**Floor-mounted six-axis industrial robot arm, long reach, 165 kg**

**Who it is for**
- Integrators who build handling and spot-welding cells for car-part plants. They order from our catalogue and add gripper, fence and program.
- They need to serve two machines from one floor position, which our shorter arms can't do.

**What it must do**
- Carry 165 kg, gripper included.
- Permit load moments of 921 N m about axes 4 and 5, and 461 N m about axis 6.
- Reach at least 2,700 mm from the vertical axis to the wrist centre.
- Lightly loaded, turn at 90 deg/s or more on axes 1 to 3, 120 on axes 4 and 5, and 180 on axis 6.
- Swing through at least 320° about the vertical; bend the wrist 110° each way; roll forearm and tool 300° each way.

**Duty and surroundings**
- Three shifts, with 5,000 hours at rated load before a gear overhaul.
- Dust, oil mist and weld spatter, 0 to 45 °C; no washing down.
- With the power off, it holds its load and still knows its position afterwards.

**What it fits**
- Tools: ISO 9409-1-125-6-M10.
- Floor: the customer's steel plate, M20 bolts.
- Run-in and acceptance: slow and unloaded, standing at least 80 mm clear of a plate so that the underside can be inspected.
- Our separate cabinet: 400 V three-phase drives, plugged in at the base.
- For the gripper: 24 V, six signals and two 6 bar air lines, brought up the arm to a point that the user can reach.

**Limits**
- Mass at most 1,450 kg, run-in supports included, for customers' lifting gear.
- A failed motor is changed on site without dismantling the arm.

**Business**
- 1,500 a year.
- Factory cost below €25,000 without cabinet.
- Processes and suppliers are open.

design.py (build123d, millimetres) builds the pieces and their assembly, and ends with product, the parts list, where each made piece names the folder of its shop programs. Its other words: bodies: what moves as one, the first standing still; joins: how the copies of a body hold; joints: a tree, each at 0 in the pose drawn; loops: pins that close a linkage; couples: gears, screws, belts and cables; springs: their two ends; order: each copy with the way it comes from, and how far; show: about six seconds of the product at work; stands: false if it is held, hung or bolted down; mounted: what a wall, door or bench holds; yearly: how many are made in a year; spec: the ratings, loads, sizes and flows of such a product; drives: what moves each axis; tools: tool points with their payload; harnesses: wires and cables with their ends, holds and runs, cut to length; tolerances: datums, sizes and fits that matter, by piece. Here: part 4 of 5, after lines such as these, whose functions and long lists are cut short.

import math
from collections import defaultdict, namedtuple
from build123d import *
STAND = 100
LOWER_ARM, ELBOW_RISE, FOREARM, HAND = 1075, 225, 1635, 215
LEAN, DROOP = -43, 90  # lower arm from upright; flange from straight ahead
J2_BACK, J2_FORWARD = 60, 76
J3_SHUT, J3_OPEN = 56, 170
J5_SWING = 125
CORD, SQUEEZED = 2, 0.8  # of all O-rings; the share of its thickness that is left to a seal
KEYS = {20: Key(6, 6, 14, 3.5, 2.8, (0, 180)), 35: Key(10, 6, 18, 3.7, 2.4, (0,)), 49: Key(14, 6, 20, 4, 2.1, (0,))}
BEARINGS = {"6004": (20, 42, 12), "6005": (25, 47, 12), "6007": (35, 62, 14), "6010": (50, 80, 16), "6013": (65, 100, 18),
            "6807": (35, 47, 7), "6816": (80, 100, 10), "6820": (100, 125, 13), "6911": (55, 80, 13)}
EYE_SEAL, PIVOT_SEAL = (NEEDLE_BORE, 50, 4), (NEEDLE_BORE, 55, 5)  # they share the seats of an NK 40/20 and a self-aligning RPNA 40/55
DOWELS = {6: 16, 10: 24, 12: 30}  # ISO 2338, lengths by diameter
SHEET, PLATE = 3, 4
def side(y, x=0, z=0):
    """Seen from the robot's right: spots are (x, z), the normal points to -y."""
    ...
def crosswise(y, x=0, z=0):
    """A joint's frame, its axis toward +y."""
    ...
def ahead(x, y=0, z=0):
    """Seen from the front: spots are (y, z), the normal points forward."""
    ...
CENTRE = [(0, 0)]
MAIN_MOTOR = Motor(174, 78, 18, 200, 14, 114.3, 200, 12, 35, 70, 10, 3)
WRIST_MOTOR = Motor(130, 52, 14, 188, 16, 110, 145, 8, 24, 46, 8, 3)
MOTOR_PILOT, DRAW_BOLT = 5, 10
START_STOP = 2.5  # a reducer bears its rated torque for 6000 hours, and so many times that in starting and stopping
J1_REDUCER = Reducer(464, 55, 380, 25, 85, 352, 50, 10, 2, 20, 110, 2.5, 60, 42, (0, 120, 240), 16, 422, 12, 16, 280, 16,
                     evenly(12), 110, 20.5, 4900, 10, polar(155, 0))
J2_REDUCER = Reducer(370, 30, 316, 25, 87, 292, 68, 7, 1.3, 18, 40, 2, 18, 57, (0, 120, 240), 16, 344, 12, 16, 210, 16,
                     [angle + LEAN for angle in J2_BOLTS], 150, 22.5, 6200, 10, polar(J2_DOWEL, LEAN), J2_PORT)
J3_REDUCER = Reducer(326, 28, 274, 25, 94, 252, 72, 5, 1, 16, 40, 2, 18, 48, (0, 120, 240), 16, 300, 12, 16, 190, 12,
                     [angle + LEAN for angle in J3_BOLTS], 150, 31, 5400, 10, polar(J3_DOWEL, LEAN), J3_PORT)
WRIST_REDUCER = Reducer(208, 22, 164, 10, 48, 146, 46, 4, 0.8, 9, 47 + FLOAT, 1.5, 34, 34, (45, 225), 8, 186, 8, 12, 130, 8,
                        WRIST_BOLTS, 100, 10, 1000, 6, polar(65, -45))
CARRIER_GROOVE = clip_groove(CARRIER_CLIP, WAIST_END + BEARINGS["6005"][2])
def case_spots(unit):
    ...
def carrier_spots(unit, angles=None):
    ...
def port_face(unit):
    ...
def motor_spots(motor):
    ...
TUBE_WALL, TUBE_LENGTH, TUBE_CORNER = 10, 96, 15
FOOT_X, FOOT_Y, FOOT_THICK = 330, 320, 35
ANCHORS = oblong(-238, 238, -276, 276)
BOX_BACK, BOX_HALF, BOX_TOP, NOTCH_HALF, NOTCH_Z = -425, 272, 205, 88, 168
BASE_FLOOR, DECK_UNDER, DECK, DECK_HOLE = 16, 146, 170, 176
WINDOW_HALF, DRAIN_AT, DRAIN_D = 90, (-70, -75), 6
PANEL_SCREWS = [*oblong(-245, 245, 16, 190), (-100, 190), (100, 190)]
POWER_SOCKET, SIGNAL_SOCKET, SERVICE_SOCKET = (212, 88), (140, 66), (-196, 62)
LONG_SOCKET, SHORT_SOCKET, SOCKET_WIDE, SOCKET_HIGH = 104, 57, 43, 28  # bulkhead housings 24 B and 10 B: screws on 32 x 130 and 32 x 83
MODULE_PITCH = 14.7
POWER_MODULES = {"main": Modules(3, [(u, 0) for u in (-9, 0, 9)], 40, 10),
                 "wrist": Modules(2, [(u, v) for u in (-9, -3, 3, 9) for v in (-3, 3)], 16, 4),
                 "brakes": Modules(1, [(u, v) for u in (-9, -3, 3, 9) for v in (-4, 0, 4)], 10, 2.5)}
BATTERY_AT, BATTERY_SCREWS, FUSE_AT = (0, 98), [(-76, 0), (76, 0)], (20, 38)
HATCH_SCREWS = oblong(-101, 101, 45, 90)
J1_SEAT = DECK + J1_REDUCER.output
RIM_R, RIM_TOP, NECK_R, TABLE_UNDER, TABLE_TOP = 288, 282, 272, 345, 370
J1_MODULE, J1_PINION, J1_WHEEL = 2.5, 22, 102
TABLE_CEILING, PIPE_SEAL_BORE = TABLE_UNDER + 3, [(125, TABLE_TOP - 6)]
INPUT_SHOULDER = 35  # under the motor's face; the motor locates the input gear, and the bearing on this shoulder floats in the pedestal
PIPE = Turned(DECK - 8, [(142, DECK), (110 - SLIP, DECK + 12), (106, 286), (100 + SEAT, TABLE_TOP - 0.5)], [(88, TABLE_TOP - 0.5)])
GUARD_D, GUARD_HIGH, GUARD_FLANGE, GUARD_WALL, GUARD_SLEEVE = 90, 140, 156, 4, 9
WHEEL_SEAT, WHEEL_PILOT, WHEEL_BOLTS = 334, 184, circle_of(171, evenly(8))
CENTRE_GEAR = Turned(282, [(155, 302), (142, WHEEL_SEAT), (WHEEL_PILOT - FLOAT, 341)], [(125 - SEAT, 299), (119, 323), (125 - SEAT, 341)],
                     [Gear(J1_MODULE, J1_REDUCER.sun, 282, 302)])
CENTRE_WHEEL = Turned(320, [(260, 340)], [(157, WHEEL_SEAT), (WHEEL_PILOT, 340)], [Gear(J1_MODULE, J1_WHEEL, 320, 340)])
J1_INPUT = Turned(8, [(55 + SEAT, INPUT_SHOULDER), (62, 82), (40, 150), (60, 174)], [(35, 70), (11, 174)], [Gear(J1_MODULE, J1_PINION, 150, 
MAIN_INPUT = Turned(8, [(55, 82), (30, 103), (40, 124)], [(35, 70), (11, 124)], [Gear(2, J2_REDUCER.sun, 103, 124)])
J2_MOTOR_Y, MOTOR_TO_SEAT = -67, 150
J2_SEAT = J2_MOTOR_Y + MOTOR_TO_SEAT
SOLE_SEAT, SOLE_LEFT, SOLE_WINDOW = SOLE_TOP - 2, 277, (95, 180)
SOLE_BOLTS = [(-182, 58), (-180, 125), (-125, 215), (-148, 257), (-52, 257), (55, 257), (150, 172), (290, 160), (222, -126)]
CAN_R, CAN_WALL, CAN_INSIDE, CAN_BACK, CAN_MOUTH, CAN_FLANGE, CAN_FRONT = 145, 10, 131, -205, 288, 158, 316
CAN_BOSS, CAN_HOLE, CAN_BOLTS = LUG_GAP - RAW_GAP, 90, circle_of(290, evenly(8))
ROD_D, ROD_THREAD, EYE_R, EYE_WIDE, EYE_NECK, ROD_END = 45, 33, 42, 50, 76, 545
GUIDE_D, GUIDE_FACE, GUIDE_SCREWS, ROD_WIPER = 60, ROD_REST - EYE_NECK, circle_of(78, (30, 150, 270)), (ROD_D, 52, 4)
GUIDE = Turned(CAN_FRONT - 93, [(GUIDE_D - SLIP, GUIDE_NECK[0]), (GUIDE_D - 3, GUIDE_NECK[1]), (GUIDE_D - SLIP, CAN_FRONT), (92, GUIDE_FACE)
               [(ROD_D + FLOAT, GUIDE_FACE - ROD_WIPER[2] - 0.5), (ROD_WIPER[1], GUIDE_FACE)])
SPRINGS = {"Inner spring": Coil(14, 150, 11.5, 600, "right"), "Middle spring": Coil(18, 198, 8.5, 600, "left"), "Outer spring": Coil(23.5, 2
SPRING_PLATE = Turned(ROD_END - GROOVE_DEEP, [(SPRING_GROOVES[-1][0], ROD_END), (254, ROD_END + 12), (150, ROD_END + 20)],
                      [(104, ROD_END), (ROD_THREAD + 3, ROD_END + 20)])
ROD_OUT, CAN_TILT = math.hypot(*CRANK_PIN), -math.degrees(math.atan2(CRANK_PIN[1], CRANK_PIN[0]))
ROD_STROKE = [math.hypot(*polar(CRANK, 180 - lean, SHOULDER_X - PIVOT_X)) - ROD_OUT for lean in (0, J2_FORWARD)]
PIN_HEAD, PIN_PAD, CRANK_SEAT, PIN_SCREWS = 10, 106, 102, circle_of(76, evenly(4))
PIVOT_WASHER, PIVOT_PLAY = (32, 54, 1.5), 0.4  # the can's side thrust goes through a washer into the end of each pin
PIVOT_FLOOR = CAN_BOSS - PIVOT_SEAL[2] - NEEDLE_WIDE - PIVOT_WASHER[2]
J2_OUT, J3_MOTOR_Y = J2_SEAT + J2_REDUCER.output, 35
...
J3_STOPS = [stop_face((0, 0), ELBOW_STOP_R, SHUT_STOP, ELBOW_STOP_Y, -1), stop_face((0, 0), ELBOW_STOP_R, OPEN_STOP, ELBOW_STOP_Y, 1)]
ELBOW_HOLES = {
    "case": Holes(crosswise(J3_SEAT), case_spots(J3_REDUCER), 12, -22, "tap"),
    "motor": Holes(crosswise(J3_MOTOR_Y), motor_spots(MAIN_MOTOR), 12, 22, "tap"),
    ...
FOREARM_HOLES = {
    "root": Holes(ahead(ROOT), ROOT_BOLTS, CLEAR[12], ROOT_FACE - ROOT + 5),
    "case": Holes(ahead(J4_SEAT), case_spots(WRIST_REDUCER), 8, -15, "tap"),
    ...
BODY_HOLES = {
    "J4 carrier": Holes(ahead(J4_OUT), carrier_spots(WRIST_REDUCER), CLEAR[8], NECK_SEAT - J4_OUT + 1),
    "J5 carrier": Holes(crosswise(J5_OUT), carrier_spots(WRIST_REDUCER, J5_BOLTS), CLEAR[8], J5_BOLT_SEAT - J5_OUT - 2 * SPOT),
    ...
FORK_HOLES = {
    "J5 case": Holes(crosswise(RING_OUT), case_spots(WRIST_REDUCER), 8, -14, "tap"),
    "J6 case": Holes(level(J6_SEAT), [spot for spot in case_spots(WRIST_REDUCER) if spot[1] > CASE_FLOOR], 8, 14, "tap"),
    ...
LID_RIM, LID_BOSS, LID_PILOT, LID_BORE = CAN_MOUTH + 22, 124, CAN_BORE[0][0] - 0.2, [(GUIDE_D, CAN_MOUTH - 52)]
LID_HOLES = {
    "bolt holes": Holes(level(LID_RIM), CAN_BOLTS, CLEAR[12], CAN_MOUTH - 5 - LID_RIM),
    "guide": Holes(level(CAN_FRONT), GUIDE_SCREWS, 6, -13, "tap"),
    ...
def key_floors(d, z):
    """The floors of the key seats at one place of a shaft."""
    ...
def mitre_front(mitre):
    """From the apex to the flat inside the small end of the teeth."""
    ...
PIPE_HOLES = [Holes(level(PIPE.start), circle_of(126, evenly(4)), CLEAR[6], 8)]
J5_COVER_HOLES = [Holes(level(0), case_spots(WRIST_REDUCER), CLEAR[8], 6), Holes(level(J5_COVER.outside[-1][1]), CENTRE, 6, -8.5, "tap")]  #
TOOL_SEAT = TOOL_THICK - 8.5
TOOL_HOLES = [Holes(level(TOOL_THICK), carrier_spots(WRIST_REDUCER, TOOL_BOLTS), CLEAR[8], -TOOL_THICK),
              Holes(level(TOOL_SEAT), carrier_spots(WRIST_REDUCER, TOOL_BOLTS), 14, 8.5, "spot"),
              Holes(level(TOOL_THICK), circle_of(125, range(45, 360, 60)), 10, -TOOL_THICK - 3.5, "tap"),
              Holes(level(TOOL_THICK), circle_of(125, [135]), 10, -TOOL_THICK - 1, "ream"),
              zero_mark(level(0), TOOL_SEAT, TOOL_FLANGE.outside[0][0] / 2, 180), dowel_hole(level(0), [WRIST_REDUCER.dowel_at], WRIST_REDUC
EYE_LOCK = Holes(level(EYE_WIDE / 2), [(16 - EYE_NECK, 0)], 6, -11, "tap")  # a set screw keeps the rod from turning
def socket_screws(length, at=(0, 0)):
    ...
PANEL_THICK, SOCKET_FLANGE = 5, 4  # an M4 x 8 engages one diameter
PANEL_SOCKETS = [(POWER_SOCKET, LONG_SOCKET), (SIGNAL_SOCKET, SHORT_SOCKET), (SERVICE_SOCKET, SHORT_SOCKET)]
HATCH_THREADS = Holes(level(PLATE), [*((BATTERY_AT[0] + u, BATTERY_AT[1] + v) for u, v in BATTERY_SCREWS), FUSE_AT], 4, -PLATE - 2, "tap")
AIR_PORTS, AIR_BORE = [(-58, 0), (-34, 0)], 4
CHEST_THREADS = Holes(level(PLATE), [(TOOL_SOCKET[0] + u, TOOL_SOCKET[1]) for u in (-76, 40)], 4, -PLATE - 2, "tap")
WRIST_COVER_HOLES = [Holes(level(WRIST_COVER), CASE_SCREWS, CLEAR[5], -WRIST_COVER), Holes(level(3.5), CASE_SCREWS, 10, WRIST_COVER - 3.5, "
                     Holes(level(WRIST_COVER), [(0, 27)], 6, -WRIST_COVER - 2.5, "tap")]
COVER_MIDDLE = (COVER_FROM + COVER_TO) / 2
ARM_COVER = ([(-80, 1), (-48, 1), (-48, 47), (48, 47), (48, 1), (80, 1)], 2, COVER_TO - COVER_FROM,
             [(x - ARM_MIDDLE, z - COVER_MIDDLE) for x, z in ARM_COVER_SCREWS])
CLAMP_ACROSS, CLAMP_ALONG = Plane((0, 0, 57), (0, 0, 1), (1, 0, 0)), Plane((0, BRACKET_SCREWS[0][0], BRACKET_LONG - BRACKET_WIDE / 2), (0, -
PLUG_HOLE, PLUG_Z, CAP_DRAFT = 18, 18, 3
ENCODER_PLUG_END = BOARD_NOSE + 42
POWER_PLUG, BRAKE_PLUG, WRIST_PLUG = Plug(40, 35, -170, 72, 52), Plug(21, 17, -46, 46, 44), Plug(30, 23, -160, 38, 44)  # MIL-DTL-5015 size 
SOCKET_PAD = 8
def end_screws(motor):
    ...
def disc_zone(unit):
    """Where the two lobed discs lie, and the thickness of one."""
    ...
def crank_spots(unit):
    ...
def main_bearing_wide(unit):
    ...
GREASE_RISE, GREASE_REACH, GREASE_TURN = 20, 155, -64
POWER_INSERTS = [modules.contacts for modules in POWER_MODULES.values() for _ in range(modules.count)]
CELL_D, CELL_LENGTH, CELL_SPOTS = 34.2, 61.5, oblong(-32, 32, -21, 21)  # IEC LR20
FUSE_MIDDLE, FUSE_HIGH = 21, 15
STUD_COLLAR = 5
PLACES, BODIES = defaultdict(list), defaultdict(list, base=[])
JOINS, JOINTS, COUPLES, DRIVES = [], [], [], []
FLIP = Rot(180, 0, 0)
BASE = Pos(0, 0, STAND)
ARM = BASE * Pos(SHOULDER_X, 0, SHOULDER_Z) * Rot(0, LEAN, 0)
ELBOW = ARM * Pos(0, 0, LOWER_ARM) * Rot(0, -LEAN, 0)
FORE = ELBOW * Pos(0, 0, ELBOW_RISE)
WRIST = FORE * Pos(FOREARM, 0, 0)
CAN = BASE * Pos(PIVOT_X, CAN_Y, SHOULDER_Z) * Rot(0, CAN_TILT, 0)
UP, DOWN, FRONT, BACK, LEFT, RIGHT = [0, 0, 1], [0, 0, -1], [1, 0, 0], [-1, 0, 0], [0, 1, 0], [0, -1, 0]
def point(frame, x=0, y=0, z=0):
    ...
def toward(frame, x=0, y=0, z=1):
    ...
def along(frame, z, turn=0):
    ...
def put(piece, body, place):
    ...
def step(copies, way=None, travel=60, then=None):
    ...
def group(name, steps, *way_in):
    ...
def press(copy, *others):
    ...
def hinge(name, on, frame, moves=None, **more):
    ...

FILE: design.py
def couple(follows, drive, ratio, *between, **more):
    COUPLES.append({"follows": follows, "drive": drive, "ratio": ratio, "between": list(between), **more})


def screws(d, length, body, seat, spots):
    """Cap screws of class 12.9 whose heads bear on the seat's xy plane; all go in with threadlocker."""
    return step([put(f"Screw M{d}x{length}", body, seat * Pos(*spot)) for spot in spots], toward(seat), length + 2)


def mouth(frame, row, k=0):
    """The mouth of one hole of a row, z pointing out of it."""
    return frame * row.plane.location * Pos(*row.spots[k]) * (FLIP if row.depth > 0 else Pos())


def fitting(piece, body, place):
    return step(put(piece, body, place), toward(place), 22)

def o_ring(pilot, body, face):
    """It lies in a groove of the face, whose z points out of the metal."""
    return step(put(f"O-ring {o_ring_bore(pilot)}", body, along(face, -SQUEEZED * CORD / 2)), toward(face), 90)


def bearing(name, place, shaft_body, shaft, housing_body, housing=None):
    """Without a housing, the outer ring slides in its seat."""
    outer = put(f"Bearing {name} outer", housing_body, place)
    return [press(put(f"Bearing {name} inner", shaft_body, place), shaft), press(outer, housing) if housing else outer]


def keys(body, frame, d, z):
    """They are tapped into their seats, and the hub shuts them in."""
    return [step(put(f"Key {KEYS[d].wide}", body, frame * floor.location), toward(frame * floor.location), 8) for floor in key_floors(d, z)]


def circlip(piece, body, face, travel=6):
    """It springs into its groove against the face, whose z points to the way in."""
    return step(put(piece, body, face), toward(face), travel)


def dowels(body, host, frame, row, travel=20):
    places = [mouth(frame, row, k) for k in range(len(row.spots))]
    return step([press(put(f"Dowel {row.d}", body, along(place, -DOWELS[row.d] / 2)), host) for place in places], toward(places[0]), travel)


def diamond_pin(body, host, frame, row):
    """Pressed in with its relief toward the pilot in the middle of the row's plane."""
    place = mouth(frame, row)
    middle = (place.inverse() * frame * row.plane.location).position
    pin = put(f"Diamond pin {row.d}", body, along(place, -DOWELS[row.d] / 2, math.degrees(math.atan2(middle.Y, middle.X))))
    return step(press(pin, host), toward(place), 20)


def mesh_turn(teeth, mate, mate_turn, line):
    """How far a gear stands turned to mesh with its mate; line is the angle from the mate to it."""
    return line + 180 - 180 / teeth + (line - mate_turn) * mate / teeth


Fitted = namedtuple("Fitted", "fixed moving crank steps")
CARRIER_TURNS = ("J2", "J4", "J6")  # on the other axes the carrier stands and the case turns
PASSES = {"J5": ["J4"], "J6": ["J4", "J5"]}


def reducer(axis, kind, unit, frame, case_body, carrier_body, sense):
    """sense: 1 if the joint turns the case forward about the reducer's z, seen from the carrier."""
    low, high, thick = disc_zone(unit)
    case, carrier = put(f"{kind} reducer case", case_body, frame), put(f"{kind} reducer carrier", carrier_body, frame)
    parts = [case, carrier, put(f"{kind} reducer seal", case_body, along(frame, unit.output - 6) * FLIP),
             *(put(f"{kind} main bearing", case_body, along(frame, z)) for z in (low - main_bearing_wide(unit), high))]
    cranks, discs = [], []
    for k, spot in enumerate(crank_spots(unit), 1):
        name = f"{axis} crank {k}"
        cranks.append(put(f"{kind} reducer crank", name, frame * Pos(*spot)))
        hinge(name, carrier_body, frame * Pos(*spot))
    for letter, way, z in (("A", 1, low + 1), ("B", -1, low + 2 + thick)):
        name, place = f"{axis} disc {letter}", frame * Pos(way * unit.throw, 0, z)
        discs.append(put(f"{kind} reducer disc {letter}", name, place))
        hinge(name, f"{axis} crank 1", place * Pos(*crank_spots(unit)[0], thick / 2))  # it rides on all cranks and only orbits
        couple(name, f"{axis} crank 1", -1, discs[-1], cranks[0], unit=True)
    couple(f"{axis} crank 1", axis, sense * unit.pins, discs[0], carrier if axis in CARRIER_TURNS else case, unit=True)
    for k, crank in enumerate(cranks[1:], 2):
        couple(f"{axis} crank {k}", f"{axis} crank 1", 1, crank, discs[0], unit=True)
    seals = [o_ring(unit.body_d, case_body, frame * FLIP), o_ring(unit.face_seal, carrier_body, along(frame, unit.output))]
    if unit.port:
        seals.append(o_ring(DRAIN_D, carrier_body, frame * port_face(unit)))
    return Fitted(case, carrier, cranks[0], [step(parts + cranks + discs), *seals])


def reduction(unit):
    """Turns of the sun, seen from the case, for one turn of the carrier."""
    return 1 + unit.pins * unit.crank / unit.sun


PLUG_ENDS, PLUG_STEPS = {}, []


def servo(axis, kind, motor, frame, body, turn, plugs):
    """A motor with its encoder; plugs: (use, piece, sizes, how its cable is turned from the shaft's direction)."""
    rotor_body, tail = f"{axis} rotor", along(frame, -motor.body - motor.cover) * FLIP
    shares = [f"{axis} rotor for {passed}" for passed in PASSES.get(axis, [])]
    housing, rotor = put(f"{kind} motor housing", body, frame), put(f"{kind} motor rotor", rotor_body, along(frame, 0, turn))
    parts = [housing, rotor, put(f"{kind} motor stator", body, frame), put(f"{kind} motor brake", body, frame), put(f"{kind} motor end", body, tail),
             *(put(f"{kind} motor bearing", cage, along(frame, z)) for cage, z in zip([*shares, body, body], (-26, -motor.body))),
             *(put("Main motor screw", body, tail * Pos(*spot)) for spot in end_screws(motor) if motor is MAIN_MOTOR)]
    for on, moves in zip([body, *shares], [*shares, rotor_body]):
        hinge(moves, on, along(frame, -20))
    board, socket, cap = put("Encoder board", body, along(tail, BOARD_Z)), put("Encoder socket", body, tail), put("Encoder cap", body, along(tail, CAP_SEAT))
    JOINS.append([socket, board, "solder"])
    steps = [step(parts), *group(f"{axis} encoder", [step(board), step(socket, toward(tail), 20)], toward(tail), 30),
             screws(3, 8, body, along(tail, BOARD_Z + BOARD_THICK), BOARD_SCREWS[:2]), screws(3, 10, body, along(tail, BOARD_Z + BOARD_THICK + SOCKET_EAR), BOARD_SCREWS[2:]),
             step(put("Encoder gasket", body, tail), toward(tail), 45),
             step(cap, toward(tail), 45), screws(4, 10, body, along(tail, CAP_SEAT + 3), CAP_SCREWS),
             step(press(put("Plug grommet", body, tail), cap), toward(tail, 1, 0, 0), 8), o_ring(motor.pilot, body, frame)]
    for use, piece, plug, swing in plugs:
        place = frame * Plane((motor.square / 2 + SOCKET_PAD, 0, plug.z), (0, 0, 1), (1, 0, 0)).location * Rot(0, 0, swing)
        PLUG_ENDS[f"{axis} {use}"] = (housing, put(piece, body, place), place * Pos(plug.reach, 0, plug.stand))
        PLUG_STEPS.append(step(BODIES[body][-1], toward(place), 12, toward(tail, z=260)))
    PLUG_ENDS[f"{axis} encoder"] = (socket, put("Encoder plug", body, tail), tail * Pos(ENCODER_PLUG_END, 0, PLUG_Z))
    PLUG_STEPS.append(step(BODIES[body][-1], toward(tail, 1, 0, 0), 16, toward(tail, z=100)))
    return Fitted(housing, rotor, None, steps)


def drive(axis, motor, torque, unit, ratio, speed, **more):
    """torque: what the motor holds without end, in N m; the gearing passes 80% of it, and peaks are twice that. The reducer's ratings cap both.

    speed: the most, with a light load. As on any servo, torque falls off toward it, and the controller slows a heavy lift.
    """
    geared = round(torque * ratio * 0.8)
    DRIVES.append({"joint": axis, "by": [motor.fixed, motor.moving], "rated": min(geared, unit.rated), "peak": min(2 * geared, round(START_STOP * unit.rated)),
                   "speed": speed, "brake": True, **more})


# With 165 kg at full stretch and at the wrist's greatest moment J5 holds 960 N m, J3 5340 and J2 11300, of which the balancer leaves its drive 6180 at most.
MAIN_TORQUE, WRIST_TORQUE, TORQUE_PER_AMP = 40, 12, 1.6


def main_drive(axis, frame, body, turn, gear_piece, sizes, bolt, swings, steadied=False):
    """A large motor with its input gear, keyed and drawn on by a bolt; a long gear is steadied by a bearing."""
    motor = servo(axis, "Main", MAIN_MOTOR, frame, body, turn, [("brake", "Brake plug", BRAKE_PLUG, swings[1]), ("power", "Power plug", POWER_PLUG, swings[0])])
    gear = put(gear_piece, f"{axis} rotor", along(frame, 0, turn))
    gear_steps = [step(gear, toward(frame), 80)]
    if steadied:
        rings = bearing("6911", along(frame, INPUT_SHOULDER - BEARINGS["6911"][2]), f"{axis} rotor", gear, body)
        gear_steps = group(f"{axis} input", [step(gear), step(rings, toward(frame, z=-1), 40)], toward(frame), 80)
    motor.steps.extend([*gear_steps, screws(DRAW_BOLT, bolt, f"{axis} rotor", along(frame, sizes.outside[-1][1]), CENTRE)])
    return motor, gear


def mount(axis, motor, sizes, frame, body, length):
    return [*group(f"{axis} motor", motor.steps, toward(frame, z=-1), 210), screws(sizes.screw, length, body, along(frame, -sizes.flange) * FLIP, motor_spots(sizes))]


def screwed_on(piece, body, place, thick=SHEET):
    """A bracket or clamp with the two screws through its foot."""
    return [step(put(piece, body, place), toward(place), 20), screws(6, 12 if thick == SHEET else 16, body, along(place, thick), BRACKET_SCREWS)]


# On both sides of J1, J2 and J3 a cushioned clamp takes the harness's twist and swing: piece, body, seat and bundle.
CLAMPS = {"base": ("Large clamp", "base", BASE * BASE_TIE.location * CLAMP_ACROSS.location, WHOLE_BUNDLE),
          "window": ("Large clamp", "turret", BASE * TURRET_TIES[0].location, WHOLE_BUNDLE),
          "sole 3": ("Small clamp", "turret", BASE * TURRET_TIES[3].location, UPPER_BUNDLE),
          **{f"arm {k}": ("Small clamp", "lower arm", ARM * seat.location, UPPER_BUNDLE) for k, seat in enumerate(ARM_TIES, 1)},
          "elbow": ("Small clamp", "forearm", ELBOW * ELBOW_TIE.location * CLAMP_ALONG.location, UPPER_BUNDLE)}
HOLDS = {}


def cable_clamp(name):
    piece, body, seat, bundle = CLAMPS[name]
    steps = screwed_on(piece, body, seat)
    HOLDS[name] = {"by": steps[0]["put"][0], "at": point(seat, bundle / 2, 0, bundle / 2 + CUSHION), "along": toward(seat, 0, 1, 0)}
    return steps


EARTHS = {f"{name} earth": mouth(BASE, BASE_HOLES["earth"], k) for k, name in enumerate(("socket", "J1", "J2", "J3"))}
SHAFTS = FORE * ahead(0).location
TOOL = WRIST * Pos(0, 0, J6_SEAT) * FLIP
hinge("J1", "base", along(BASE, J1_SEAT), "turret", range=[-180, 180])
hinge("J2", "turret", BASE * J2_AXIS.offset(J2_SEAT).location, "lower arm", range=[-J2_BACK - LEAN, J2_FORWARD - LEAN])
hinge("J3", "lower arm", ELBOW * side(J3_SEAT).location, "forearm", range=[-J3_SHUT - LEAN, J3_OPEN - LEAN])
hinge("J4", "forearm", along(SHAFTS, J4_SEAT), "wrist", range=[-360, 360])
hinge("J5", "wrist", WRIST * side(J5_SEAT).location, "fork", range=[DROOP - J5_SWING, DROOP + J5_SWING])
hinge("J6", "fork", TOOL, "flange", range=[-360, 360])


def fit_base_and_j1():
    frame = along(BASE, J1_SEAT) * FLIP
    base, table = put("Base", "base", BASE), put("Turntable", "turret", BASE)
    unit = reducer("J1", "J1", J1_REDUCER, frame, "turret", "base", -1)
    pipe, centre = put("Cable pipe", "base", BASE), put("Centre gear", "J1 centre gear", BASE)
    lower, upper = (bearing("6820", along(BASE, z), "base", pipe, "J1 centre gear", centre) for z in (CENTRE_GEAR.bore[0][1] - 13, CENTRE_GEAR.bore[1][1]))
    hinge("J1 centre gear", "base", along(BASE, CENTRE_GEAR.bore[0][1]) * FLIP)
    couple("J1 centre gear", "J1 crank 1", -J1_REDUCER.crank / J1_REDUCER.sun, centre, unit.crank)
    seat = BASE * J1_MOTOR_FACE.location * Rot(0, 180, 0)
    motor, gear = main_drive("J1", seat, "turret", mesh_turn(J1_PINION, J1_WHEEL, 0, -90), "J1 input gear", J1_INPUT, 120, (0, -90), steadied=True)
    ratio = reduction(J1_REDUCER) * J1_WHEEL / J1_PINION
    couple("J1 rotor", "J1 centre gear", -ratio / (reduction(J1_REDUCER) - 1), gear, "Centre wheel-1")
    drive("J1", motor, MAIN_TORQUE, J1_REDUCER, ratio, 110)
    table_steps = [*unit.steps, o_ring(DRAIN_D, "base", BASE * Pos(*DRAIN_AT, DECK) * FLIP),
                   step(pipe, DOWN, 240), screws(6, 20, "base", along(BASE, PIPE.start) * FLIP, PIPE_HOLES[0].spots),
                   step(press(put("Pipe grommet", "base", along(BASE, PIPE.start)), pipe), DOWN, 30),
                   *group("centre gear", [step(centre), step(put("Centre wheel", "J1 centre gear", BASE), DOWN, 70),
                                          {**screws(6, 20, "J1 centre gear", along(BASE, CENTRE_WHEEL.start) * FLIP, WHEEL_BOLTS), "travel": 60},
                                          step(lower, DOWN, 30), step(upper, UP, 30)], UP, 110),
                   *group("sealed turntable", [step(table), step(press(put("Pipe seal", "turret", along(BASE, PIPE_SEAL_BORE[0][1]) * FLIP), table), DOWN, 120),
                                               diamond_pin("turret", table, BASE, TABLE_HOLES["case dowel"])], UP, 150),
                   screws(12, 60, "turret", along(frame, J1_REDUCER.flange - 13), case_spots(J1_REDUCER)),
                   step(put("Cable guard", "turret", along(BASE, TABLE_TOP)), UP, 20),
                   step([put("Guard sleeve", "turret", BASE * Pos(*spot, TABLE_TOP)) for spot in GUARD_SCREWS], UP, 10),
                   screws(6, 12, "turret", along(BASE, TABLE_TOP + GUARD_WALL), GUARD_SCREWS)]
    base_steps = [step(base), *screwed_on("Long bracket", "base", BASE * BASE_TIE.location, LONG_THICK), *cable_clamp("base"),
                  *(fitting("Earth stud", "base", seat) for seat in EARTHS.values()),
                  diamond_pin("base", base, BASE, BASE_HOLES["dowel"]), *group("turntable", table_steps, UP, 60),
                  screws(16, 50, "base", along(BASE, DECK_UNDER + 1) * FLIP, carrier_spots(J1_REDUCER)),
                  step(put("Drain pipe", "base", BASE * Pos(*DRAIN_AT, DECK_UNDER)), DOWN, 13, [0, -300, 0])]
    return [step([put("Stand tube", "base", Pos(*spot, STAND / 2)) for spot in ANCHORS]), *group("base", base_steps, UP, 40),
            step([put("Anchor washer", "base", BASE * Pos(*spot, FOOT_THICK - 2)) for spot in ANCHORS], UP, 20),
            step([put("Anchor bolt", "base", BASE * Pos(*spot, FOOT_THICK + 1)) for spot in ANCHORS], UP, 70),
            step([put("Anchor nut", "base", BASE * Pos(*spot, -TUBE_WALL) * FLIP) for spot in ANCHORS], DOWN, 30)], mount("J1", motor, MAIN_MOTOR, seat, "turret", 35)


def fit_main_joint(axis, unit, frame, case_body, carrier_body, case_screw, swings):
    """J2 or J3: frame is the motor's seat. The sockets hang down, and the carrier's bolts follow the lower arm."""
    seat = along(frame, MOTOR_TO_SEAT)
    gearing = reducer(axis, axis, unit, seat, case_body, carrier_body, -1)
    motor, gear = main_drive(axis, along(frame, 0, 90), case_body, -90, "Main input gear", MAIN_INPUT, 70, swings)
    couple(f"{axis} rotor", f"{axis} crank 1", -reduction(unit) / unit.pins, gear, gearing.crank)
    drive(axis, motor, MAIN_TORQUE, unit, reduction(unit), 110)
    return ([*group(f"{axis} reducer", gearing.steps, LEFT, 110), screws(12, case_screw, case_body, along(seat, unit.flange), case_spots(unit))],
            mount(axis, motor, MAIN_MOTOR, along(frame, 0, 90), case_body, 35))


def fit_shoulder_and_elbow():
    turret, arm, elbow = put("Turret", "turret", BASE), put("Lower arm", "lower arm", ARM), put("Elbow housing", "forearm", ELBOW)
    j2_reducer, j2_motor = fit_main_joint("J2", J2_REDUCER, BASE * J2_AXIS.offset(J2_MOTOR_Y).location, "turret", "lower arm", 50, (-90, -90))
    j3_reducer, j3_motor = fit_main_joint("J3", J3_REDUCER, ELBOW * crosswise(J3_MOTOR_Y).location, "forearm", "lower arm", 45, (90, 165))
    caps = [press(put("Hub cap", "lower arm", along(mouth(ARM, ARM_HOLES[row]), -2)), arm) for row in ("J2 cap", "J3 cap")]
    brackets = [part for tie in TURRET_TIES[1:3] for part in screwed_on("Tie bracket", "turret", BASE * tie.location)]
    # The turret is bolted first; then its dowel holes are reamed through both castings, and the dowels driven in.
    return [*group("turret", [step(turret), *brackets, *cable_clamp("window"), *cable_clamp("sole 3")], UP, 160),
            screws(16, 45, "turret", along(BASE, SOLE_SEAT), SOLE_BOLTS), dowels("turret", "Turntable-1", BASE, TABLE_HOLES["dowels"], 45),
            *(fitting("Buffer", "turret", BASE * seat.location) for seat in J2_STOPS),
            diamond_pin("turret", turret, BASE, TURRET_HOLES["case dowel"]), *j2_reducer,
            *group("lower arm", [step(arm), *(diamond_pin("lower arm", arm, ARM, ARM_HOLES[row]) for row in ("J2 dowel", "J3 dowel"))], LEFT, 60),
            screws(16, 50, "lower arm", ARM * crosswise(J2_HUB_FLOOR - 2).location, ARM_HOLES["J2 carrier"].spots),
            *group("elbow", [step(elbow), *(fitting("Elbow buffer", "forearm", ELBOW * seat.location) for seat in J3_STOPS),
                             diamond_pin("forearm", elbow, ELBOW, ELBOW_HOLES["case dowel"]), *j3_reducer], RIGHT, 120),
            screws(12, 40, "lower arm", ARM * J3_AXIS.offset(J3_HUB_FLOOR - 2).location, ARM_HOLES["J3 carrier"].spots),
            step(caps, LEFT, 30), *cable_clamp("arm 1"), *cable_clamp("arm 2"),
            *screwed_on("Long bracket", "forearm", ELBOW * ELBOW_TIE.location, LONG_THICK), *cable_clamp("elbow"), *j2_motor, *j3_motor]


def small_mitre(body, shaft, frame, key_at=SMALL_KEY, screwed=False):
    """Shim, keys and gear on a shaft's end, kept by a circlip or by a washer and screw; the frame stands at the gear's apex."""
    mitre, way, face = press(put("Small mitre gear", body, frame), shaft), toward(frame, z=-1), along(frame, mitre_front(SMALL_MITRE)) * FLIP
    keepers = [step(put("Nose washer", body, face), way, 10), screws(6, 12, body, along(face, 2), CENTRE)] if screwed else [circlip("Shaft circlip", body, face)]
    return mitre, [step(put("Mitre shim", body, along(frame, SMALL_MITRE.back)), way, 30), *keys(body, frame, SMALL_MITRE.bore, key_at), step(mitre, way, 30), *keepers]


def large_mitre(body, shaft, frame, housing=None):
    """The gear; on its hub a circlip keeps the bearing between two shims."""
    mitre, way = press(put("Large mitre gear", body, frame), shaft), toward(frame)
    front, back = (step(put("Hub shim", body, along(frame, z)), way, 40) for z in (LARGE_MITRE.shoulder, LARGE_BEARING_BACK))
    return mitre, [step(mitre), front, step(bearing("6010", along(frame, LARGE_BEARING), body, mitre, "wrist", housing), way, 40), back,
                   circlip("Hub circlip", body, along(frame, HUB_GROOVE[1]), 12)]


def cartridge(name, body, frame, host_body, sleeve, *collar):
    """A short shaft on two bearings in a sleeve, with a mitre gear inside. The spur gear goes on when both sleeves are fixed."""
    shaft = put("Side shaft", body, frame)
    inner, outer = (bearing("6004", along(frame, z), body, shaft, host_body) for z in (SLEEVE.start, SIDE_SHAFT.outside[1][1]))
    (mitre, mitre_steps), gear = small_mitre(body, shaft, frame), press(put("Side gear", body, frame), shaft)
    hinge(body, "fork", along(frame, SLEEVE.start + 6))
    steps = [step(sleeve), *collar, step(inner, LEFT, 20), step(shaft, RIGHT, 80), step(outer, RIGHT, 40), *mitre_steps, *keys(body, frame, SMALL_MITRE.bore, SIDE_KEYS[1])]
    return mitre, gear, group(name, steps, RIGHT, 110), [step(gear, RIGHT, 30), circlip("Shaft circlip", body, along(frame, SIDE_GEAR.bore[-1][1]))]


# Each mitre pair stands tooth in gap; the keys hand that on to the gears behind.
LAY_TURN = 180 / SMALL_MITRE.teeth
CROSS_TURN = mesh_turn(SIDE_TEETH, SIDE_TEETH, LAY_TURN, 90) % (360 / SIDE_TEETH)
SHAFT_TURNS = {"J4": 0, "J5": 180 / LARGE_MITRE.teeth, "J6": LAY_TURN + CROSS_TURN}

def fit_forearm_and_wrist():
    forearm, body, fork = put("Forearm", "forearm", FORE), put("Wrist body", "wrist", WRIST), put("Wrist fork", "fork", WRIST)
    j4_seat, j5_seat = along(SHAFTS, J4_SEAT), WRIST * side(J5_SEAT).location
    j4 = reducer("J4", "Wrist", WRIST_REDUCER, j4_seat, "forearm", "wrist", -1)
    j5 = reducer("J5", "Wrist", WRIST_REDUCER, j5_seat, "fork", "wrist", 1)
    j6 = reducer("J6", "Wrist", WRIST_REDUCER, TOOL, "fork", "flange", -1)
    seen_from_case = -reduction(WRIST_REDUCER) / WRIST_REDUCER.pins

    # three nested shafts, each with its wheel, pinion and motor; their hubs, light fits under bearings, go on with retaining compound
    frames = {axis: along(SHAFTS, 0, turn) for axis, turn in SHAFT_TURNS.items()}
    shafts, wheels, wheel_keys, motors = {}, {}, {}, []
    hinge("J6 shaft for J5", "wrist", along(SHAFTS, STEADY_AT + STEADY_WIDE / 2))
    for axis, piece, sizes, on, sockets, swings, more in (("J4", "Outer shaft", OUTER_SHAFT, "forearm", 180, (-35, -135), {}),
                                                          ("J5", "Middle shaft", MIDDLE_SHAFT, "wrist", 180, (-55, -110), {"with": "J4"}),
                                                         ("J6", "Inner shaft", INNER_SHAFT, "J6 shaft for J5", -90, (135, 180), {"with": "J5"})):
        name, (line, teeth, _), mate = f"{axis} shaft", WRIST_TRAINS[axis], WHEELS[axis].gears[0].teeth
        shafts[axis] = put(piece, name, frames[axis])
        wheels[axis] = press(put(f"{axis} wheel", name, frames[axis]), shafts[axis])
        wheel_keys[axis] = keys(name, frames[axis], sizes.d, sizes.keys[0])
        hinge(name, on, along(SHAFTS, sizes.stop - 10))
        seat = along(ELBOW * WRIST_MOTOR_AXES[axis].location, MOTOR_FACE, sockets)
        turn, tip = mesh_turn(teeth, mate, SHAFT_TURNS[axis], line) - sockets, PINIONS[axis].outside[-1][1]
        motor = servo(axis, "Wrist", WRIST_MOTOR, seat, "forearm", turn, [("brake", "Brake plug", BRAKE_PLUG, swings[1]), ("power", "Wrist plug", WRIST_PLUG, swings[0])])
        pinion = put(f"{axis} pinion", f"{axis} rotor", along(seat, 0, turn))
        motor.steps.extend([step(pinion, FRONT, 50), step(put("End washer", f"{axis} rotor", along(seat, tip)), FRONT, 10),
                            screws(DRAW_BOLT, 5 * round((tip - 28) / 5), f"{axis} rotor", along(seat, tip + 4), CENTRE)])
        couple(f"{axis} rotor", name, -mate / teeth, pinion, wheels[axis])
        for passed, leader in zip(PASSES.get(axis, []), ("J4", "J6 shaft for J5")):
            couple(f"{axis} rotor for {passed}", leader, -mate / teeth, pinion, wheels[axis])
        drive(axis, motor, WRIST_TORQUE, WRIST_REDUCER, mate / teeth * (reduction(WRIST_REDUCER) - (axis == "J5")), 220 if axis == "J6" else 150, **more)
        motors += mount(axis, motor, WRIST_MOTOR, seat, "forearm", 25)
    sun = press(put("J4 sun", "J4 shaft", frames["J4"]), shafts["J4"])
    couple("J4 shaft", "J4 crank 1", seen_from_case, sun, j4.crank)
    rear_seal, front_seal = (press(put("Shaft seal", "forearm", place), forearm) for place in (along(SHAFTS, REAR_SEAT[-1][1]) * FLIP, along(SHAFTS, FRONT_SEAT[-1][1])))
    forearm_steps = [
        step(forearm), step(rear_seal, BACK, 50), step(front_seal, FRONT, 110), step(put("Wave spring", "forearm", along(SHAFTS, REAR_SEAT[0][1] - SPRING_ROOM)), BACK, 40),
        *group("outer shaft", [step(shafts["J4"]), *wheel_keys["J4"],
                               *group("J4 wheel", [step(wheels["J4"]), step(bearing("6013", along(SHAFTS, REAR_BEARING), "J4 shaft", wheels["J4"], "forearm"),
                                                                            FRONT, 30)], BACK, 80)], BACK, 1100),
        *keys("J4 shaft", frames["J4"], OUTER_SHAFT.d, OUTER_SHAFT.keys[1]),
        *group("J4 sun", [step(sun), step(bearing("6013", along(SHAFTS, FRONT_BEARING), "J4 shaft", sun, "forearm"), BACK, 40)], FRONT, 90),
        *(diamond_pin("forearm", forearm, FORE, FOREARM_HOLES[row]) for row in ("case dowel", "root dowel")),
        *group("J4 reducer", j4.steps, FRONT, 60), screws(8, 35, "forearm", along(j4_seat, WRIST_REDUCER.flange), case_spots(WRIST_REDUCER))]

    # the two inner shafts belong to the wrist: the small mitre runs in the large one's hub, and that in the wrist's neck
    large_seat, small_seat = (along(frames[axis], FOREARM) * FLIP for axis in ("J5", "J6"))
    (large, large_steps), (small, small_steps) = large_mitre("J5 shaft", shafts["J5"], large_seat), small_mitre("J6 shaft", shafts["J6"], small_seat, screwed=True)
    nose = bearing("6004", along(small_seat, SMALL_BEARING), "J6 shaft", shafts["J6"], "J5 shaft")
    JOINS.append([nose[1], large, "glue"])  # retaining compound: a press fit under the 6010's would take its play
    inner_steps = [step(shafts["J6"]), {"put": [put("Guide ring", "J6 shaft for J5", along(SHAFTS, STEADY_AT + 0.1))], "in_place": "wound"},
                   step(put("Support ring 20", "J6 shaft", along(frames["J6"], INNER_SHAFT.hubs[1]) * FLIP), FRONT, 35), step(nose, FRONT, 40), *small_steps]
    shaft_steps = [step(shafts["J5"]), step(put("Support ring 35", "J5 shaft", along(frames["J5"], MIDDLE_SHAFT.hubs[1]) * FLIP), FRONT, 25),
                   *keys("J5 shaft", large_seat, MIDDLE_SHAFT.d, LARGE_KEY), *group("J5 driver", large_steps, FRONT, 40), *group("inner shaft", inner_steps, FRONT, 1480)]

    # J5: a mitre pair turns the drive to the left, into the sun of its reducer
    cross = WRIST * crosswise(0).location
    j5_sun = put("J5 sun", "J5 sun", cross)
    j5_mitre, driven_steps = large_mitre("J5 sun", j5_sun, cross, body)
    hinge("J5 sun", "wrist", along(j5_seat, -4))
    couple("J5 sun", "J5 crank 1", -WRIST_REDUCER.crank / WRIST_REDUCER.sun, j5_sun, j5.crank)
    couple("J5 shaft", "J5 sun", -1, large, j5_mitre)

    # J6: a mitre pair to the right, two spur gears down, a mitre pair into the last sun
    tool_axis = WRIST * Pos(0, 0, LAY_Z) * FLIP
    j6_sun = put("J6 sun", "J6 sun", tool_axis)
    j6_mitre, sun_steps = small_mitre("J6 sun", j6_sun, tool_axis, J6_KEY)
    hinge("J6 sun", "flange", along(TOOL, -4))
    lay_axis, cheek = along(WRIST * side(0, 0, LAY_Z).location, 0, LAY_TURN), WRIST * side(0).location
    lay_mitre, lay_gear, lay_steps, lay_gear_steps = cartridge("lay cartridge", "J6 lay shaft", lay_axis, "fork", press(put("Bearing sleeve", "fork", lay_axis), fork))
    trunnion = put("Trunnion sleeve", "wrist", cheek)
    cheek_bearing = step(bearing("6816", along(cheek, CHEEK_BEARING), "wrist", trunnion, "fork"), LEFT, 50)
    cross_mitre, cross_gear, cross_steps, cross_gear_steps = cartridge("cross cartridge", "J6 cross shaft", along(cheek, 0, CROSS_TURN), "wrist", trunnion, cheek_bearing)
    couple("J6 sun", "J6 crank 1", -WRIST_REDUCER.crank / WRIST_REDUCER.sun, j6_sun, j6.crank)
    couple("J6 lay shaft", "J6 sun", seen_from_case, lay_mitre, j6_mitre)
    couple("J6 cross shaft", "J6 lay shaft", -1, cross_gear, lay_gear)
    couple("J6 shaft", "J6 cross shaft", 1, small, cross_mitre)
    couple("J6 shaft for J5", "J5", 1, small, cross_mitre)
    upper, lower = (bearing("6005", along(tool_axis, z), "J6 sun", j6_sun, "flange") for z in (J6_UPPER, J6_LOWER))
    sun_clip = circlip("Sun circlip", "J6 sun", along(TOOL, CARRIER_GROOVE[1]), 10)
    JOINS.append([*sun_clip["put"], j6_sun, "snap"])
    j6.steps.extend([*group("J6 sun", [step(j6_sun), step(upper, DOWN, 60), *sun_steps], UP, 70), step(put("Bearing spacer", "J6 sun", tool_axis), DOWN, 50), step(lower, DOWN, 30),
                     sun_clip, circlip("Carrier circlip", "flange", along(TOOL, CARRIER_GROOVE[1]), 10)])
    flange_seat, cover_seat = along(TOOL, WRIST_REDUCER.output), WRIST * side(CASE_FACE - SQUEEZED * COVER_GASKET).location
    sun_end, j6_flange = along(cross, LARGE_MITRE.recess[1]) * FLIP, along(TOOL, WRIST_REDUCER.flange)
    blind, through = ([(x, -y) for x, y in FORK_HOLES[row].spots] for row in ("J6 case", "J6 case, through"))
    flange = put("Tool flange", "flange", flange_seat)
    wrist_steps = [
        step(fork), step(press(put("Cheek seal", "fork", WRIST * side(CASE_IN).location), fork), RIGHT, 50), *lay_steps,
        *group("wrist body", [step(body), *group("J5 driven", driven_steps, LEFT, 60), step(put("Thrust ring", "wrist", cross), LEFT, 20)], UP, 210),
        *(diamond_pin("wrist", body, WRIST, BODY_HOLES[row]) for row in ("J4 dowel", "J5 dowel")), *(diamond_pin("fork", fork, WRIST, FORK_HOLES[row]) for row in ("J5 dowel", "J6 dowel")),
        *group("J5 reducer", j5.steps, LEFT, 40), screws(8, 40, "wrist", WRIST * side(J5_BOLT_SEAT).location, carrier_spots(WRIST_REDUCER, [-angle for angle in J5_BOLTS])),
        *group("J5 sun", [step(j5_sun), step(bearing("6807", along(cross, J5_SEAT), "J5 sun", j5_sun, "wrist"), RIGHT, 100),
                          step(put("Sun spacer", "J5 sun", cross), RIGHT, 100), *keys("J5 sun", cross, LARGE_MITRE.bore, LARGE_KEY)], LEFT, 110),
        step(put("Sun washer", "J5 sun", sun_end), RIGHT, 170), {**screws(8, 20, "J5 sun", along(sun_end, PLATE), CENTRE), "travel": 180},
        *group("wrist shafts", shaft_steps, BACK, 210), circlip("Neck circlip", "wrist", along(SHAFTS, FOREARM + NECK_GROOVE[2]) * FLIP, 1450),
        *cross_steps, {**screws(6, 30, "wrist", along(cheek, SLEEVE_FLANGE), SLEEVE_SCREWS), "travel": 65}, *lay_gear_steps, *cross_gear_steps,
        # both of the fork's bearings are home before its case screws are tightened
        step(put("J5 cover", "fork", j5_seat * FLIP), LEFT, 30), screws(8, 40, "fork", along(j5_seat, -6) * FLIP, case_spots(WRIST_REDUCER)),
        step(put("Wrist gasket", "fork", WRIST * side(CASE_FACE).location), RIGHT, 20), step(put("Wrist cover", "fork", cover_seat), RIGHT, 20),
        screws(5, 12, "fork", along(cover_seat, 3.5), CASE_SCREWS),
        *(fitting("Wrist grease plug", "fork", mouth(*outlet)) for outlet in ((cover_seat, WRIST_COVER_HOLES[2]), (j5_seat * FLIP, J5_COVER_HOLES[1]),
                                                                              (WRIST, FORK_HOLES["grease outlet"]))),
        *group("J6 reducer", j6.steps, DOWN, 60), screws(8, 35, "fork", j6_flange, blind),
        step([put("Screw spacer", "fork", j6_flange * Pos(*spot)) for spot in through], DOWN, 30), screws(8, 35, "fork", along(j6_flange, SCREW_SPACER), through),
        *group("tool flange", [step(flange), diamond_pin("flange", flange, flange_seat, TOOL_HOLES[-1])], DOWN, 20),
        screws(8, 16, "flange", along(flange_seat, TOOL_SEAT), carrier_spots(WRIST_REDUCER, TOOL_BOLTS))]
    forearm_steps += [
        *group("wrist", wrist_steps, FRONT, 1300),
        *(screws(8, 40, "wrist", along(SHAFTS, FOREARM + NECK_SEAT), carrier_spots(WRIST_REDUCER)[k:k + 5]) for k in range(0, 20, 5)),
        step(put("Support ring 35", "J5 shaft", along(frames["J5"], MIDDLE_SHAFT.hubs[0])), BACK, 90),
        step(bearing("6007", along(SHAFTS, WHEELS["J4"].start), "J5 shaft", shafts["J5"], "J4 shaft"), BACK, 90), *wheel_keys["J5"], step(wheels["J5"], BACK, 80),
        step(put("Support ring 20", "J6 shaft", along(frames["J6"], INNER_SHAFT.hubs[0])), BACK, 45),
        *wheel_keys["J6"], step(wheels["J6"], BACK, 50), step(bearing("6004", along(SHAFTS, TAIL_BEARING), "J6 shaft", shafts["J6"], "forearm"), BACK, 20)]
    return [o_ring(ROOT_SEAL, "forearm", along(SHAFTS, ROOT)), *group("forearm", forearm_steps, FRONT, 150),
            *(screws(12, 40, "forearm", along(SHAFTS, ROOT_FACE), ROOT_BOLTS[k:k + 3]) for k in range(0, len(ROOT_BOLTS), 3)), *motors]


def fit_balancer():
    axis = CAN * ahead(0).location
    rod_frame, pin = along(axis, ROD_OUT) * FLIP, CAN * crosswise(0, ROD_OUT).location
    can, lid, eye = put("Balancer can", "balancer", CAN), put("Balancer lid", "balancer", axis), put("Rod eye", "rod", pin)
    hinge("balancer pivot", "turret", CAN * crosswise(0).location, "balancer")
    JOINTS.append({"name": "rod", "type": "slide", "on": "balancer", "moves": "rod", "at": point(axis, z=CAN_MOUTH), "axis": toward(axis), "range": ROD_STROKE})
    needles = []
    for turn in (Pos(), FLIP):
        boss, half = CAN * crosswise(0).location * turn, pin * turn
        needles += [step(put("Pivot washer", "balancer", along(boss, PIVOT_FLOOR)), toward(boss), 30),
                    step(press(put("Pivot bearing", "balancer", along(boss, PIVOT_FLOOR + PIVOT_WASHER[2])), can), toward(boss), 30),
                    step(press(put("Pivot seal", "balancer", along(boss, CAN_BOSS - PIVOT_SEAL[2])), can), toward(boss), 30),
                    step(press(put("Needle bearing", "rod", along(half, 1)), eye), toward(half), 30),
                    step(press(put("Eye seal", "rod", along(half, EYE_WIDE / 2 - EYE_SEAL[2])), eye), toward(half), 30)]  # lips outward: dirt stays out, spent grease passes
    out, back = toward(axis), toward(axis, z=-1)
    guide = put("Rod guide", "balancer", axis)
    lid_steps = [step(lid), step(guide, out, 110), screws(6, 20, "balancer", along(axis, GUIDE_FACE), GUIDE_SCREWS),
                 step(press(put("Rod wiper", "balancer", along(axis, GUIDE.bore[0][1])), guide), out, 10), fitting("Nipple M6", "balancer", mouth(axis, LID_HOLES["nipple"]))]
    steps = [step(put("Balancer rod", "rod", rod_frame)), step(put("Spring plate", "rod", rod_frame), back, 70),
             step(put("Rod nut", "rod", along(rod_frame, SPRING_PLATE.outside[-1][1])), back, 30),
             step([put(spring, "balancer", along(axis, ROD_OUT - ROD_END)) for spring in SPRINGS], out, 520),
             *group("balancer lid", lid_steps, out, 250), step(eye, out, 40),
             fitting("Set screw", "rod", along(mouth(pin, EYE_LOCK), ROD_THREAD / 2 + 6 - EYE_WIDE / 2)),
             step(can, back, 440), screws(12, 40, "balancer", along(axis, LID_RIM), CAN_BOLTS), *needles]
    order = group("balancer", steps, back, 640)
    for piece, body, seat in (("Trunnion pin", "turret", mouth(BASE, TURRET_HOLES["near pivot"])), ("Trunnion pin", "turret", mouth(BASE, TURRET_HOLES["far pivot"])),
                              ("Crank pin", "lower arm", mouth(ARM, ARM_HOLES["crank"]))):
        order += [step(put(piece, body, seat * FLIP), toward(seat), 135), screws(6, 16, body, along(seat, PIN_HEAD - 6.5), PIN_SCREWS),
                  fitting("Nipple M6", body, along(seat, PIN_HEAD))]
    return [*order, step(press(put("Balancer cap", "balancer", along(axis, CAN_BACK + 4) * FLIP), can), back, 20)]


PANEL = BASE * ahead(BOX_BACK - PANEL_THICK).location
HATCH = along(BASE * HATCH_FACE.location, PLATE) * Rot(0, 180, 0)
CHEST_COVER = ELBOW * ahead(CHEST_FRONT).location


def fit_covers_and_fittings():
    order = [fitting("Grease plug", body, mouth(frame, row)) for body, frame, row in (
        ("turret", BASE, TABLE_HOLES["grease"]), ("turret", BASE, TURRET_HOLES["grease"]), ("forearm", ELBOW, ELBOW_HOLES["gear plug"]),
        ("forearm", ELBOW, ELBOW_HOLES["J3 plug"]), ("lower arm", ARM, ARM_HOLES["J2 outlet"]))]
    pipe_seat = along(mouth(ELBOW, ELBOW_HOLES["gear inlet"]), 0, GREASE_TURN)
    order += [fitting("Nipple M12", "turret", mouth(BASE, TURRET_HOLES["grease"], 1)), fitting("Nipple M10", "forearm", mouth(FORE, FOREARM_HOLES["nipple"])),
              fitting("Nipple M10", "lower arm", mouth(ARM, ARM_HOLES["J3 inlet"])),
              fitting("Grease pipe", "forearm", pipe_seat), fitting("Pipe nipple", "forearm", pipe_seat * ahead(GREASE_REACH, 0, GREASE_RISE).location),
              *(fitting("Eyebolt", "forearm", along(mouth(FORE, FOREARM_HOLES["pads"], k), 0, turn)) for k, turn in ((0, -52), (5, -22)))]
    for body, seat in (("turret", BASE * WINDOW_PLATE.location), ("forearm", ELBOW * side(CHEST_RIGHT).location)):
        order += [step(put("Clamp plate", body, seat), RIGHT, 8), screws(6, 12, body, along(seat, SHEET), CLAMP_SCREWS)]
    panel = [step(put("Connector panel", "base", PANEL))]
    for piece, (at, length) in zip(("Power socket", "Signal socket", "Service socket"), PANEL_SOCKETS):
        seat = PANEL * Pos(*at) * FLIP
        copies = [put(piece, "base", seat), *([put("Service gland", "base", along(seat, SOCKET_HIGH + 52))] if at is SERVICE_SOCKET else [])]
        panel += [step(copies, BACK, 20), screws(4, 8, "base", along(seat, SOCKET_FLANGE), socket_screws(length))]
    battery_seat = HATCH * Pos(*BATTERY_AT, PLATE)
    case, cells = put("Battery case", "base", battery_seat), [put("Cell", "base", battery_seat * Pos(u - CELL_LENGTH / 2, v, 2 + CELL_D / 2) * Rot(0, 90, 0)) for u,
                                                              v in CELL_SPOTS]
    JOINS.extend([cell, case, "snap"] for cell in cells)
    hatch = [step(put("Battery hatch", "base", HATCH)), step([case, put("Fuse holder", "base", HATCH * Pos(*FUSE_AT, PLATE))], toward(HATCH), 20),
             screws(4, 8, "base", along(HATCH, PLATE + SOCKET_FLANGE), HATCH_THREADS.spots), step(cells, toward(HATCH), 40)]
    cover_seat = ARM * crosswise(ARM_PAD, ARM_MIDDLE, COVER_MIDDLE).location
    chest = [step(put("Elbow cover", "forearm", CHEST_COVER)), step(put("Tool socket", "forearm", CHEST_COVER * Pos(*TOOL_SOCKET, PLATE)), FRONT, 20),
             screws(4, 8, "forearm", along(CHEST_COVER, PLATE + SOCKET_FLANGE), CHEST_THREADS.spots)]
    return [*order, *PLUG_STEPS,
            *group("panel", panel, BACK, 50), screws(8, 16, "base", PANEL * Rot(0, 180, 0), PANEL_SCREWS),
            *group("battery hatch", hatch, toward(HATCH, z=-1), 50), screws(6, 12, "base", HATCH * Rot(0, 180, 0), HATCH_SCREWS),
            step(put("Arm cover", "lower arm", cover_seat), LEFT, 60), screws(6, 10, "lower arm", along(cover_seat, ARM_COVER[1]), ARM_COVER[3]),
            *group("elbow cover", chest, FRONT, 60, [0, -400, 0]), screws(6, 12, "forearm", along(CHEST_COVER, PLATE), CHEST_SCREWS)]


BASE_ORDER, J1_MOTOR_ORDER = fit_base_and_j1()
ORDER = [*BASE_ORDER, *fit_shoulder_and_elbow(), *J1_MOTOR_ORDER, *fit_forearm_and_wrist(), *fit_balancer(), *fit_covers_and_fittings()]


# ================================================================ wiring
# The cabinet is left out. It holds the breakers, the six amplifiers, the brake supply, and the contactors by which stop buttons and fence gate cut the drives.
#   rail                  source                       load                                   cable
#   400 V, three phases   an amplifier an axis         J1 to J3 25 A, wrist 7.5 A             AWG 8 from the power socket's 40 A poles, 1.5 mm2 from its 16 A poles;
#                                                      peaks at 1.6 N m/A: 50 A, wrist 15 A   in the bundle they bear 29 and 10 A, and the amplifiers trip on I2t
#   earth                 the power socket             the base and each motor's housing      AWG 8 to a stud in the base and from three more; the wrist's on 16 A poles
#   90 V DC               an output an axis            six spring brakes, 0.5 A to release    2 x 0.5 from the power socket's 10 A poles
#   5 V DC and RS-485     the amplifiers' feedback     six encoder boards, 0.1 A              3 x 2 x 0.14, twisted pairs, screened, from the signal socket
#   6 V DC                four cells and a 0.5 A fuse  the encoders' turn counters            one pair of the same cables, from the socket's bridged poles
#   24 V DC, six signals  the cabinet's I/O            the user's gripper, 1 A                8 x 0.25 screened from the service socket to the tool socket
#   air, 6 bar            the user's valves            the user's gripper                     two hoses 6 x 4 from the service socket to the tool socket
# Each screen is clamped in the metal shells at both its ends. J1 twists the 600 along its axis by 300 degrees a metre each way, so the motors
# have fine-stranded single wires that lie loose in the sleeve and bear 800; the thickest cable, the tool's, bears 350.
AXIS_NAMES = ["J1", "J2", "J3", "J4", "J5", "J6"]


def tie(bracket, frame, plane, bundle):
    return {"tie": bracket, "at": point(frame * plane.location, bundle / 2, 0, BRACKET_HIGH - TIE_DROP), "along": toward(frame * plane.location, 0, 1, 0)}


def breakout(frame, at, way):
    return {"at": point(frame, *at), "along": toward(frame, *Vector(way).normalized())}


def led(frame, *spots):
    return [point(frame, *spot) for spot in spots]


def tied(*via):
    return {"via": list(via), "cover": "ties"}


def sleeved(*via):
    return {"via": list(via), "cover": "sleeve"}


ENDS = {name: {"on": socket, "drawn": plug, "by": {"power": "M23 4" if name[:2] in WRIST_TRAINS else "M40 4", "brake": "M17 2", "encoder": "M12 8"}[name[3:]],
               "at": point(place), "out": toward(place, 1, 0, 0), "keyed": "by its length and label"} for name, (socket, plug, place) in PLUG_ENDS.items()}
for name, modules in POWER_MODULES.items():
    v = (POWER_INSERTS.index(modules.contacts) + (modules.count - len(POWER_INSERTS)) / 2) * MODULE_PITCH
    ENDS[name] = {"on": "Power socket-1", "by": "mould", "at": point(PANEL * Pos(*POWER_SOCKET), 0, v, 12), "out": FRONT, "fitted_in_place": True,
                  "amps": modules.amps, "mm2": modules.mm2}
ENDS.update({name: {"on": f"Earth stud-{k}", "by": "ring M6", "at": point(seat, z=STUD_COLLAR), "out": BACK, "row": DOWN} for k, (name, seat) in enumerate(EARTHS.items(), 1)})
ENDS.update({name: {"on": f"{name.capitalize()} socket-1", "by": "mould", "at": point(PANEL, *at, 12), "out": FRONT, "fitted_in_place": True}
             for name, at in (("signal", SIGNAL_SOCKET), ("service", SERVICE_SOCKET))},
            tool={"on": "Tool socket-1", "by": "mould", "at": point(CHEST_COVER, *TOOL_SOCKET, PLATE - 12), "out": BACK, "fitted_in_place": True},
            battery={"on": "Battery case-1", "by": "lead", "at": point(HATCH, BATTERY_AT[0] + 65, BATTERY_AT[1] - 20, PLATE + CELL_D / 2 + 6), "out": RIGHT, "row": UP, "pitch": 3},
            fuse={"on": "Fuse holder-1", "by": "solder", "at": point(HATCH, FUSE_AT[0] + FUSE_MIDDLE, FUSE_AT[1], PLATE + FUSE_HIGH), "out": RIGHT, "row": FRONT, "pitch": 22})
for k, (u, v) in enumerate(AIR_PORTS, 1):
    ENDS[f"air {k} in"] = {"on": "Service socket-1", "by": "fitting", "at": point(PANEL, SERVICE_SOCKET[0] + 14 * k - 21, SERVICE_SOCKET[1] + 22, 12), "out": FRONT}
    ENDS[f"air {k} out"] = {"on": "Tool socket-1", "by": "fitting", "at": point(CHEST_COVER, TOOL_SOCKET[0] + u, TOOL_SOCKET[1] + v, PLATE - 12), "out": BACK}
HOLDS |= {
    "hatch": breakout(BASE, (45, 240, 60), (-0.3, -1, 0)),
    "earths": breakout(BASE, (-235, 98, 122), (-1, -0.4, -0.2)),
    "panel": breakout(BASE, (-245, 2, 68), (1, 0, 0)),
    "turret": {"tie": "Clamp plate-1", "at": point(BASE * WINDOW_PLATE.location, CLAMP_TIE_X, 0, -WHOLE_BUNDLE / 2), "along": DOWN},
    "J1": breakout(BASE, (-126, -94, 478), (-0.55, -0.83, 0)),
    "J2": breakout(BASE, (72, -92, 398), (1, -0.7, 0)),
    **{f"sole {k}": tie(f"Tie bracket-{k}", BASE, TURRET_TIES[k], UPPER_BUNDLE) for k in (1, 2)},
    "box": breakout(ELBOW, (196, 40, 62), (-0.25, -1, -0.4)),
    "J3": {"tie": "Clamp plate-2", "at": point(ELBOW, CLAMP_TIE_X, CHEST_RIGHT + AXIS_BUNDLE / 2), "along": DOWN},
    "J4": breakout(ELBOW, (102, -150, 72), (-0.5, -1, 0.2)),
    "J6": breakout(ELBOW, (92, 14, 104), (-1, 0.15, 0.5)),
}
RUNS = [
    tied("main", 300, *led(BASE, (-350, 175, 68), (-305, 60, 68)), "panel"),
    tied("wrist", 305, *led(BASE, (-355, 175, 98), (-308, 56, 82)), "panel"),
    tied("brakes", 315, *led(BASE, (-360, 175, 118), (-315, 52, 92)), "panel"),
    tied("signal", 245, *led(BASE, (-360, 112, 56), (-315, 40, 56)), "panel"),
    ["service", 290, *led(BASE, (-355, -165, 62), (-305, -50, 66)), "panel"],
    ["air 1 in", 295, *led(BASE, (-355, -170, 84), (-305, -50, 76)), "panel"],
    ["air 2 in", 285, *led(BASE, (-360, -155, 84), (-310, -42, 76)), "panel"],
    ["socket earth", 390, *led(BASE, (-190, 150, 110), (-262, 125, 75), (-345, 195, 55)), "main"],
    ["J1 earth", 135, *led(BASE, (-190, 128, 128)), "earths"],
    ["J2 earth", 100, "earths"],
    ["J3 earth", 80, "earths"],
    tied("earths", 165, *led(BASE, (-285, 55, 102), (-280, 14, 80)), "panel"),
    ["battery", 70, "hatch"],
    ["fuse", 75, "hatch"],
    ["hatch", 700, *led(BASE, (-60, 185, 60), (-220, 110, 50), (-295, 30, 50)), "panel"],
    ["panel", 73, "base"],
    sleeved("base", 900, *led(BASE, (-45, 0, 95), (0, 0, 220), (5, 0, 480), (58, -12, 620), (48, -24, 692)), "window"),
    sleeved("window", 208, *led(BASE, (-78, -28, 690)), "turret"),
    sleeved("turret", 135, *led(BASE, (-108, -42, 502)), "J1"),
    sleeved("J1", 175, *led(BASE, (-156, -138, 500), (-167, -155, 555)), "J1 power"),
    ["J1", 205, *led(BASE, (-172, -118, 490), (-188, -88, 520), (-160, -68, 538)), "J1 brake"],
    ["J1", 370, *led(BASE, (-200, -130, 540), (-210, -140, 670), (-170, -155, 720)), "J1 encoder"],
    sleeved("turret", 335, *led(BASE, (-88, -50, 490), (-50, -74, 418), (20, -76, 400)), "J2"),
    sleeved("J2", 305, *led(BASE, (112, -170, 420), (165, -228, 485)), "J2 power"),
    ["J2", 275, *led(BASE, (108, -122, 440), (170, -118, 515)), "J2 brake"],

    ["J2", 480, *led(BASE, (112, -175, 385), (230, -270, 385), (302, -296, 450)), "J2 encoder"],
    {"via": ["turret", 300, *led(BASE, (-90, 0, 505), (-74, 55, 438), (-95, 104, 420)), "sole 1", 425,
             *led(BASE, (-245, 124, 414), (-268, 180, 408), (-252, 250, 440), (-180, 314, 446)), "sole 2", 283, "sole 3",
             715, *led(BASE, (305, 355, 490), (305, 400, 690), (220, 428, 850)), "arm 1", 435, "arm 2",
             640, *led(ELBOW, (130, 430, -30), (140, 420, 80), (195, 360, 115)), "elbow"], "cover": "grey sleeve"},
    sleeved("elbow", 225, *led(ELBOW, (208, 150, 96)), "box"),
    ["box", 270, *led(ELBOW, (185, -30, 10), (175, 0, -30), (190, 48, -10)), "tool"],
    ["box", 195, *led(ELBOW, (176, -22, 42), (174, -26, 6)), "air 1 out"],
    ["box", 230, *led(ELBOW, (190, -28, 36), (172, -12, -8), (190, 18, -6)), "air 2 out"],
    sleeved("box", 220, *led(ELBOW, (165, -30, 56), (124, -90, 50)), "J3"),
    sleeved("J3", 212, *led(ELBOW, (121, -124, -80), (102, -133, -146)), "J3 power"),
    ["J3", 230, *led(ELBOW, (100, -112, -65), (72, -110, -118), (40, -90, -140)), "J3 brake"],
    ["J3", 340, *led(ELBOW, (112, -138, -65), (90, -170, -150), (40, -190, -185)), "J3 encoder"],
    sleeved("box", 225, *led(ELBOW, (160, -30, 60), (116, -90, 70)), "J4"),
    sleeved("J4", 135, *led(ELBOW, (65, -186, 88)), "J4 power"),
    ["J4", 200, *led(ELBOW, (70, -218, 62), (25, -212, 75)), "J4 brake"],
    ["J4", 310, *led(ELBOW, (50, -225, 80), (-60, -240, 120)), "J4 encoder"],
    sleeved("J4", 270, *led(ELBOW, (75, -215, 110), (40, -195, 190)), "J5 power"),
    ["J4", 255, *led(ELBOW, (85, -222, 110), (52, -205, 190)), "J5 brake"],
    ["J4", 400, *led(ELBOW, (58, -236, 104), (-20, -265, 180), (-86, -240, 275)), "J5 encoder"],
    sleeved("box", 170, *led(ELBOW, (165, -8, 50), (122, 0, 66)), "J6"),
    sleeved("J6", 265, *led(ELBOW, (10, 16, 118), (-60, 12, 118), (-88, 14, 160)), "J6 power"),
    ["J6", 155, *led(ELBOW, (35, 30, 128), (12, 55, 158)), "J6 brake"],
    ["J6", 250, *led(ELBOW, (0, 30, 116), (-70, 58, 125)), "J6 encoder"],
]


def cable(kind, start, end, first_pin, cores):
    return {"kind": f"{kind} robot cable", "from": start, "to": end,
            "cores": [[net, str(first_pin + k), str(k), colour, amps] for k, (net, colour, amps) in enumerate(cores, 1)]}
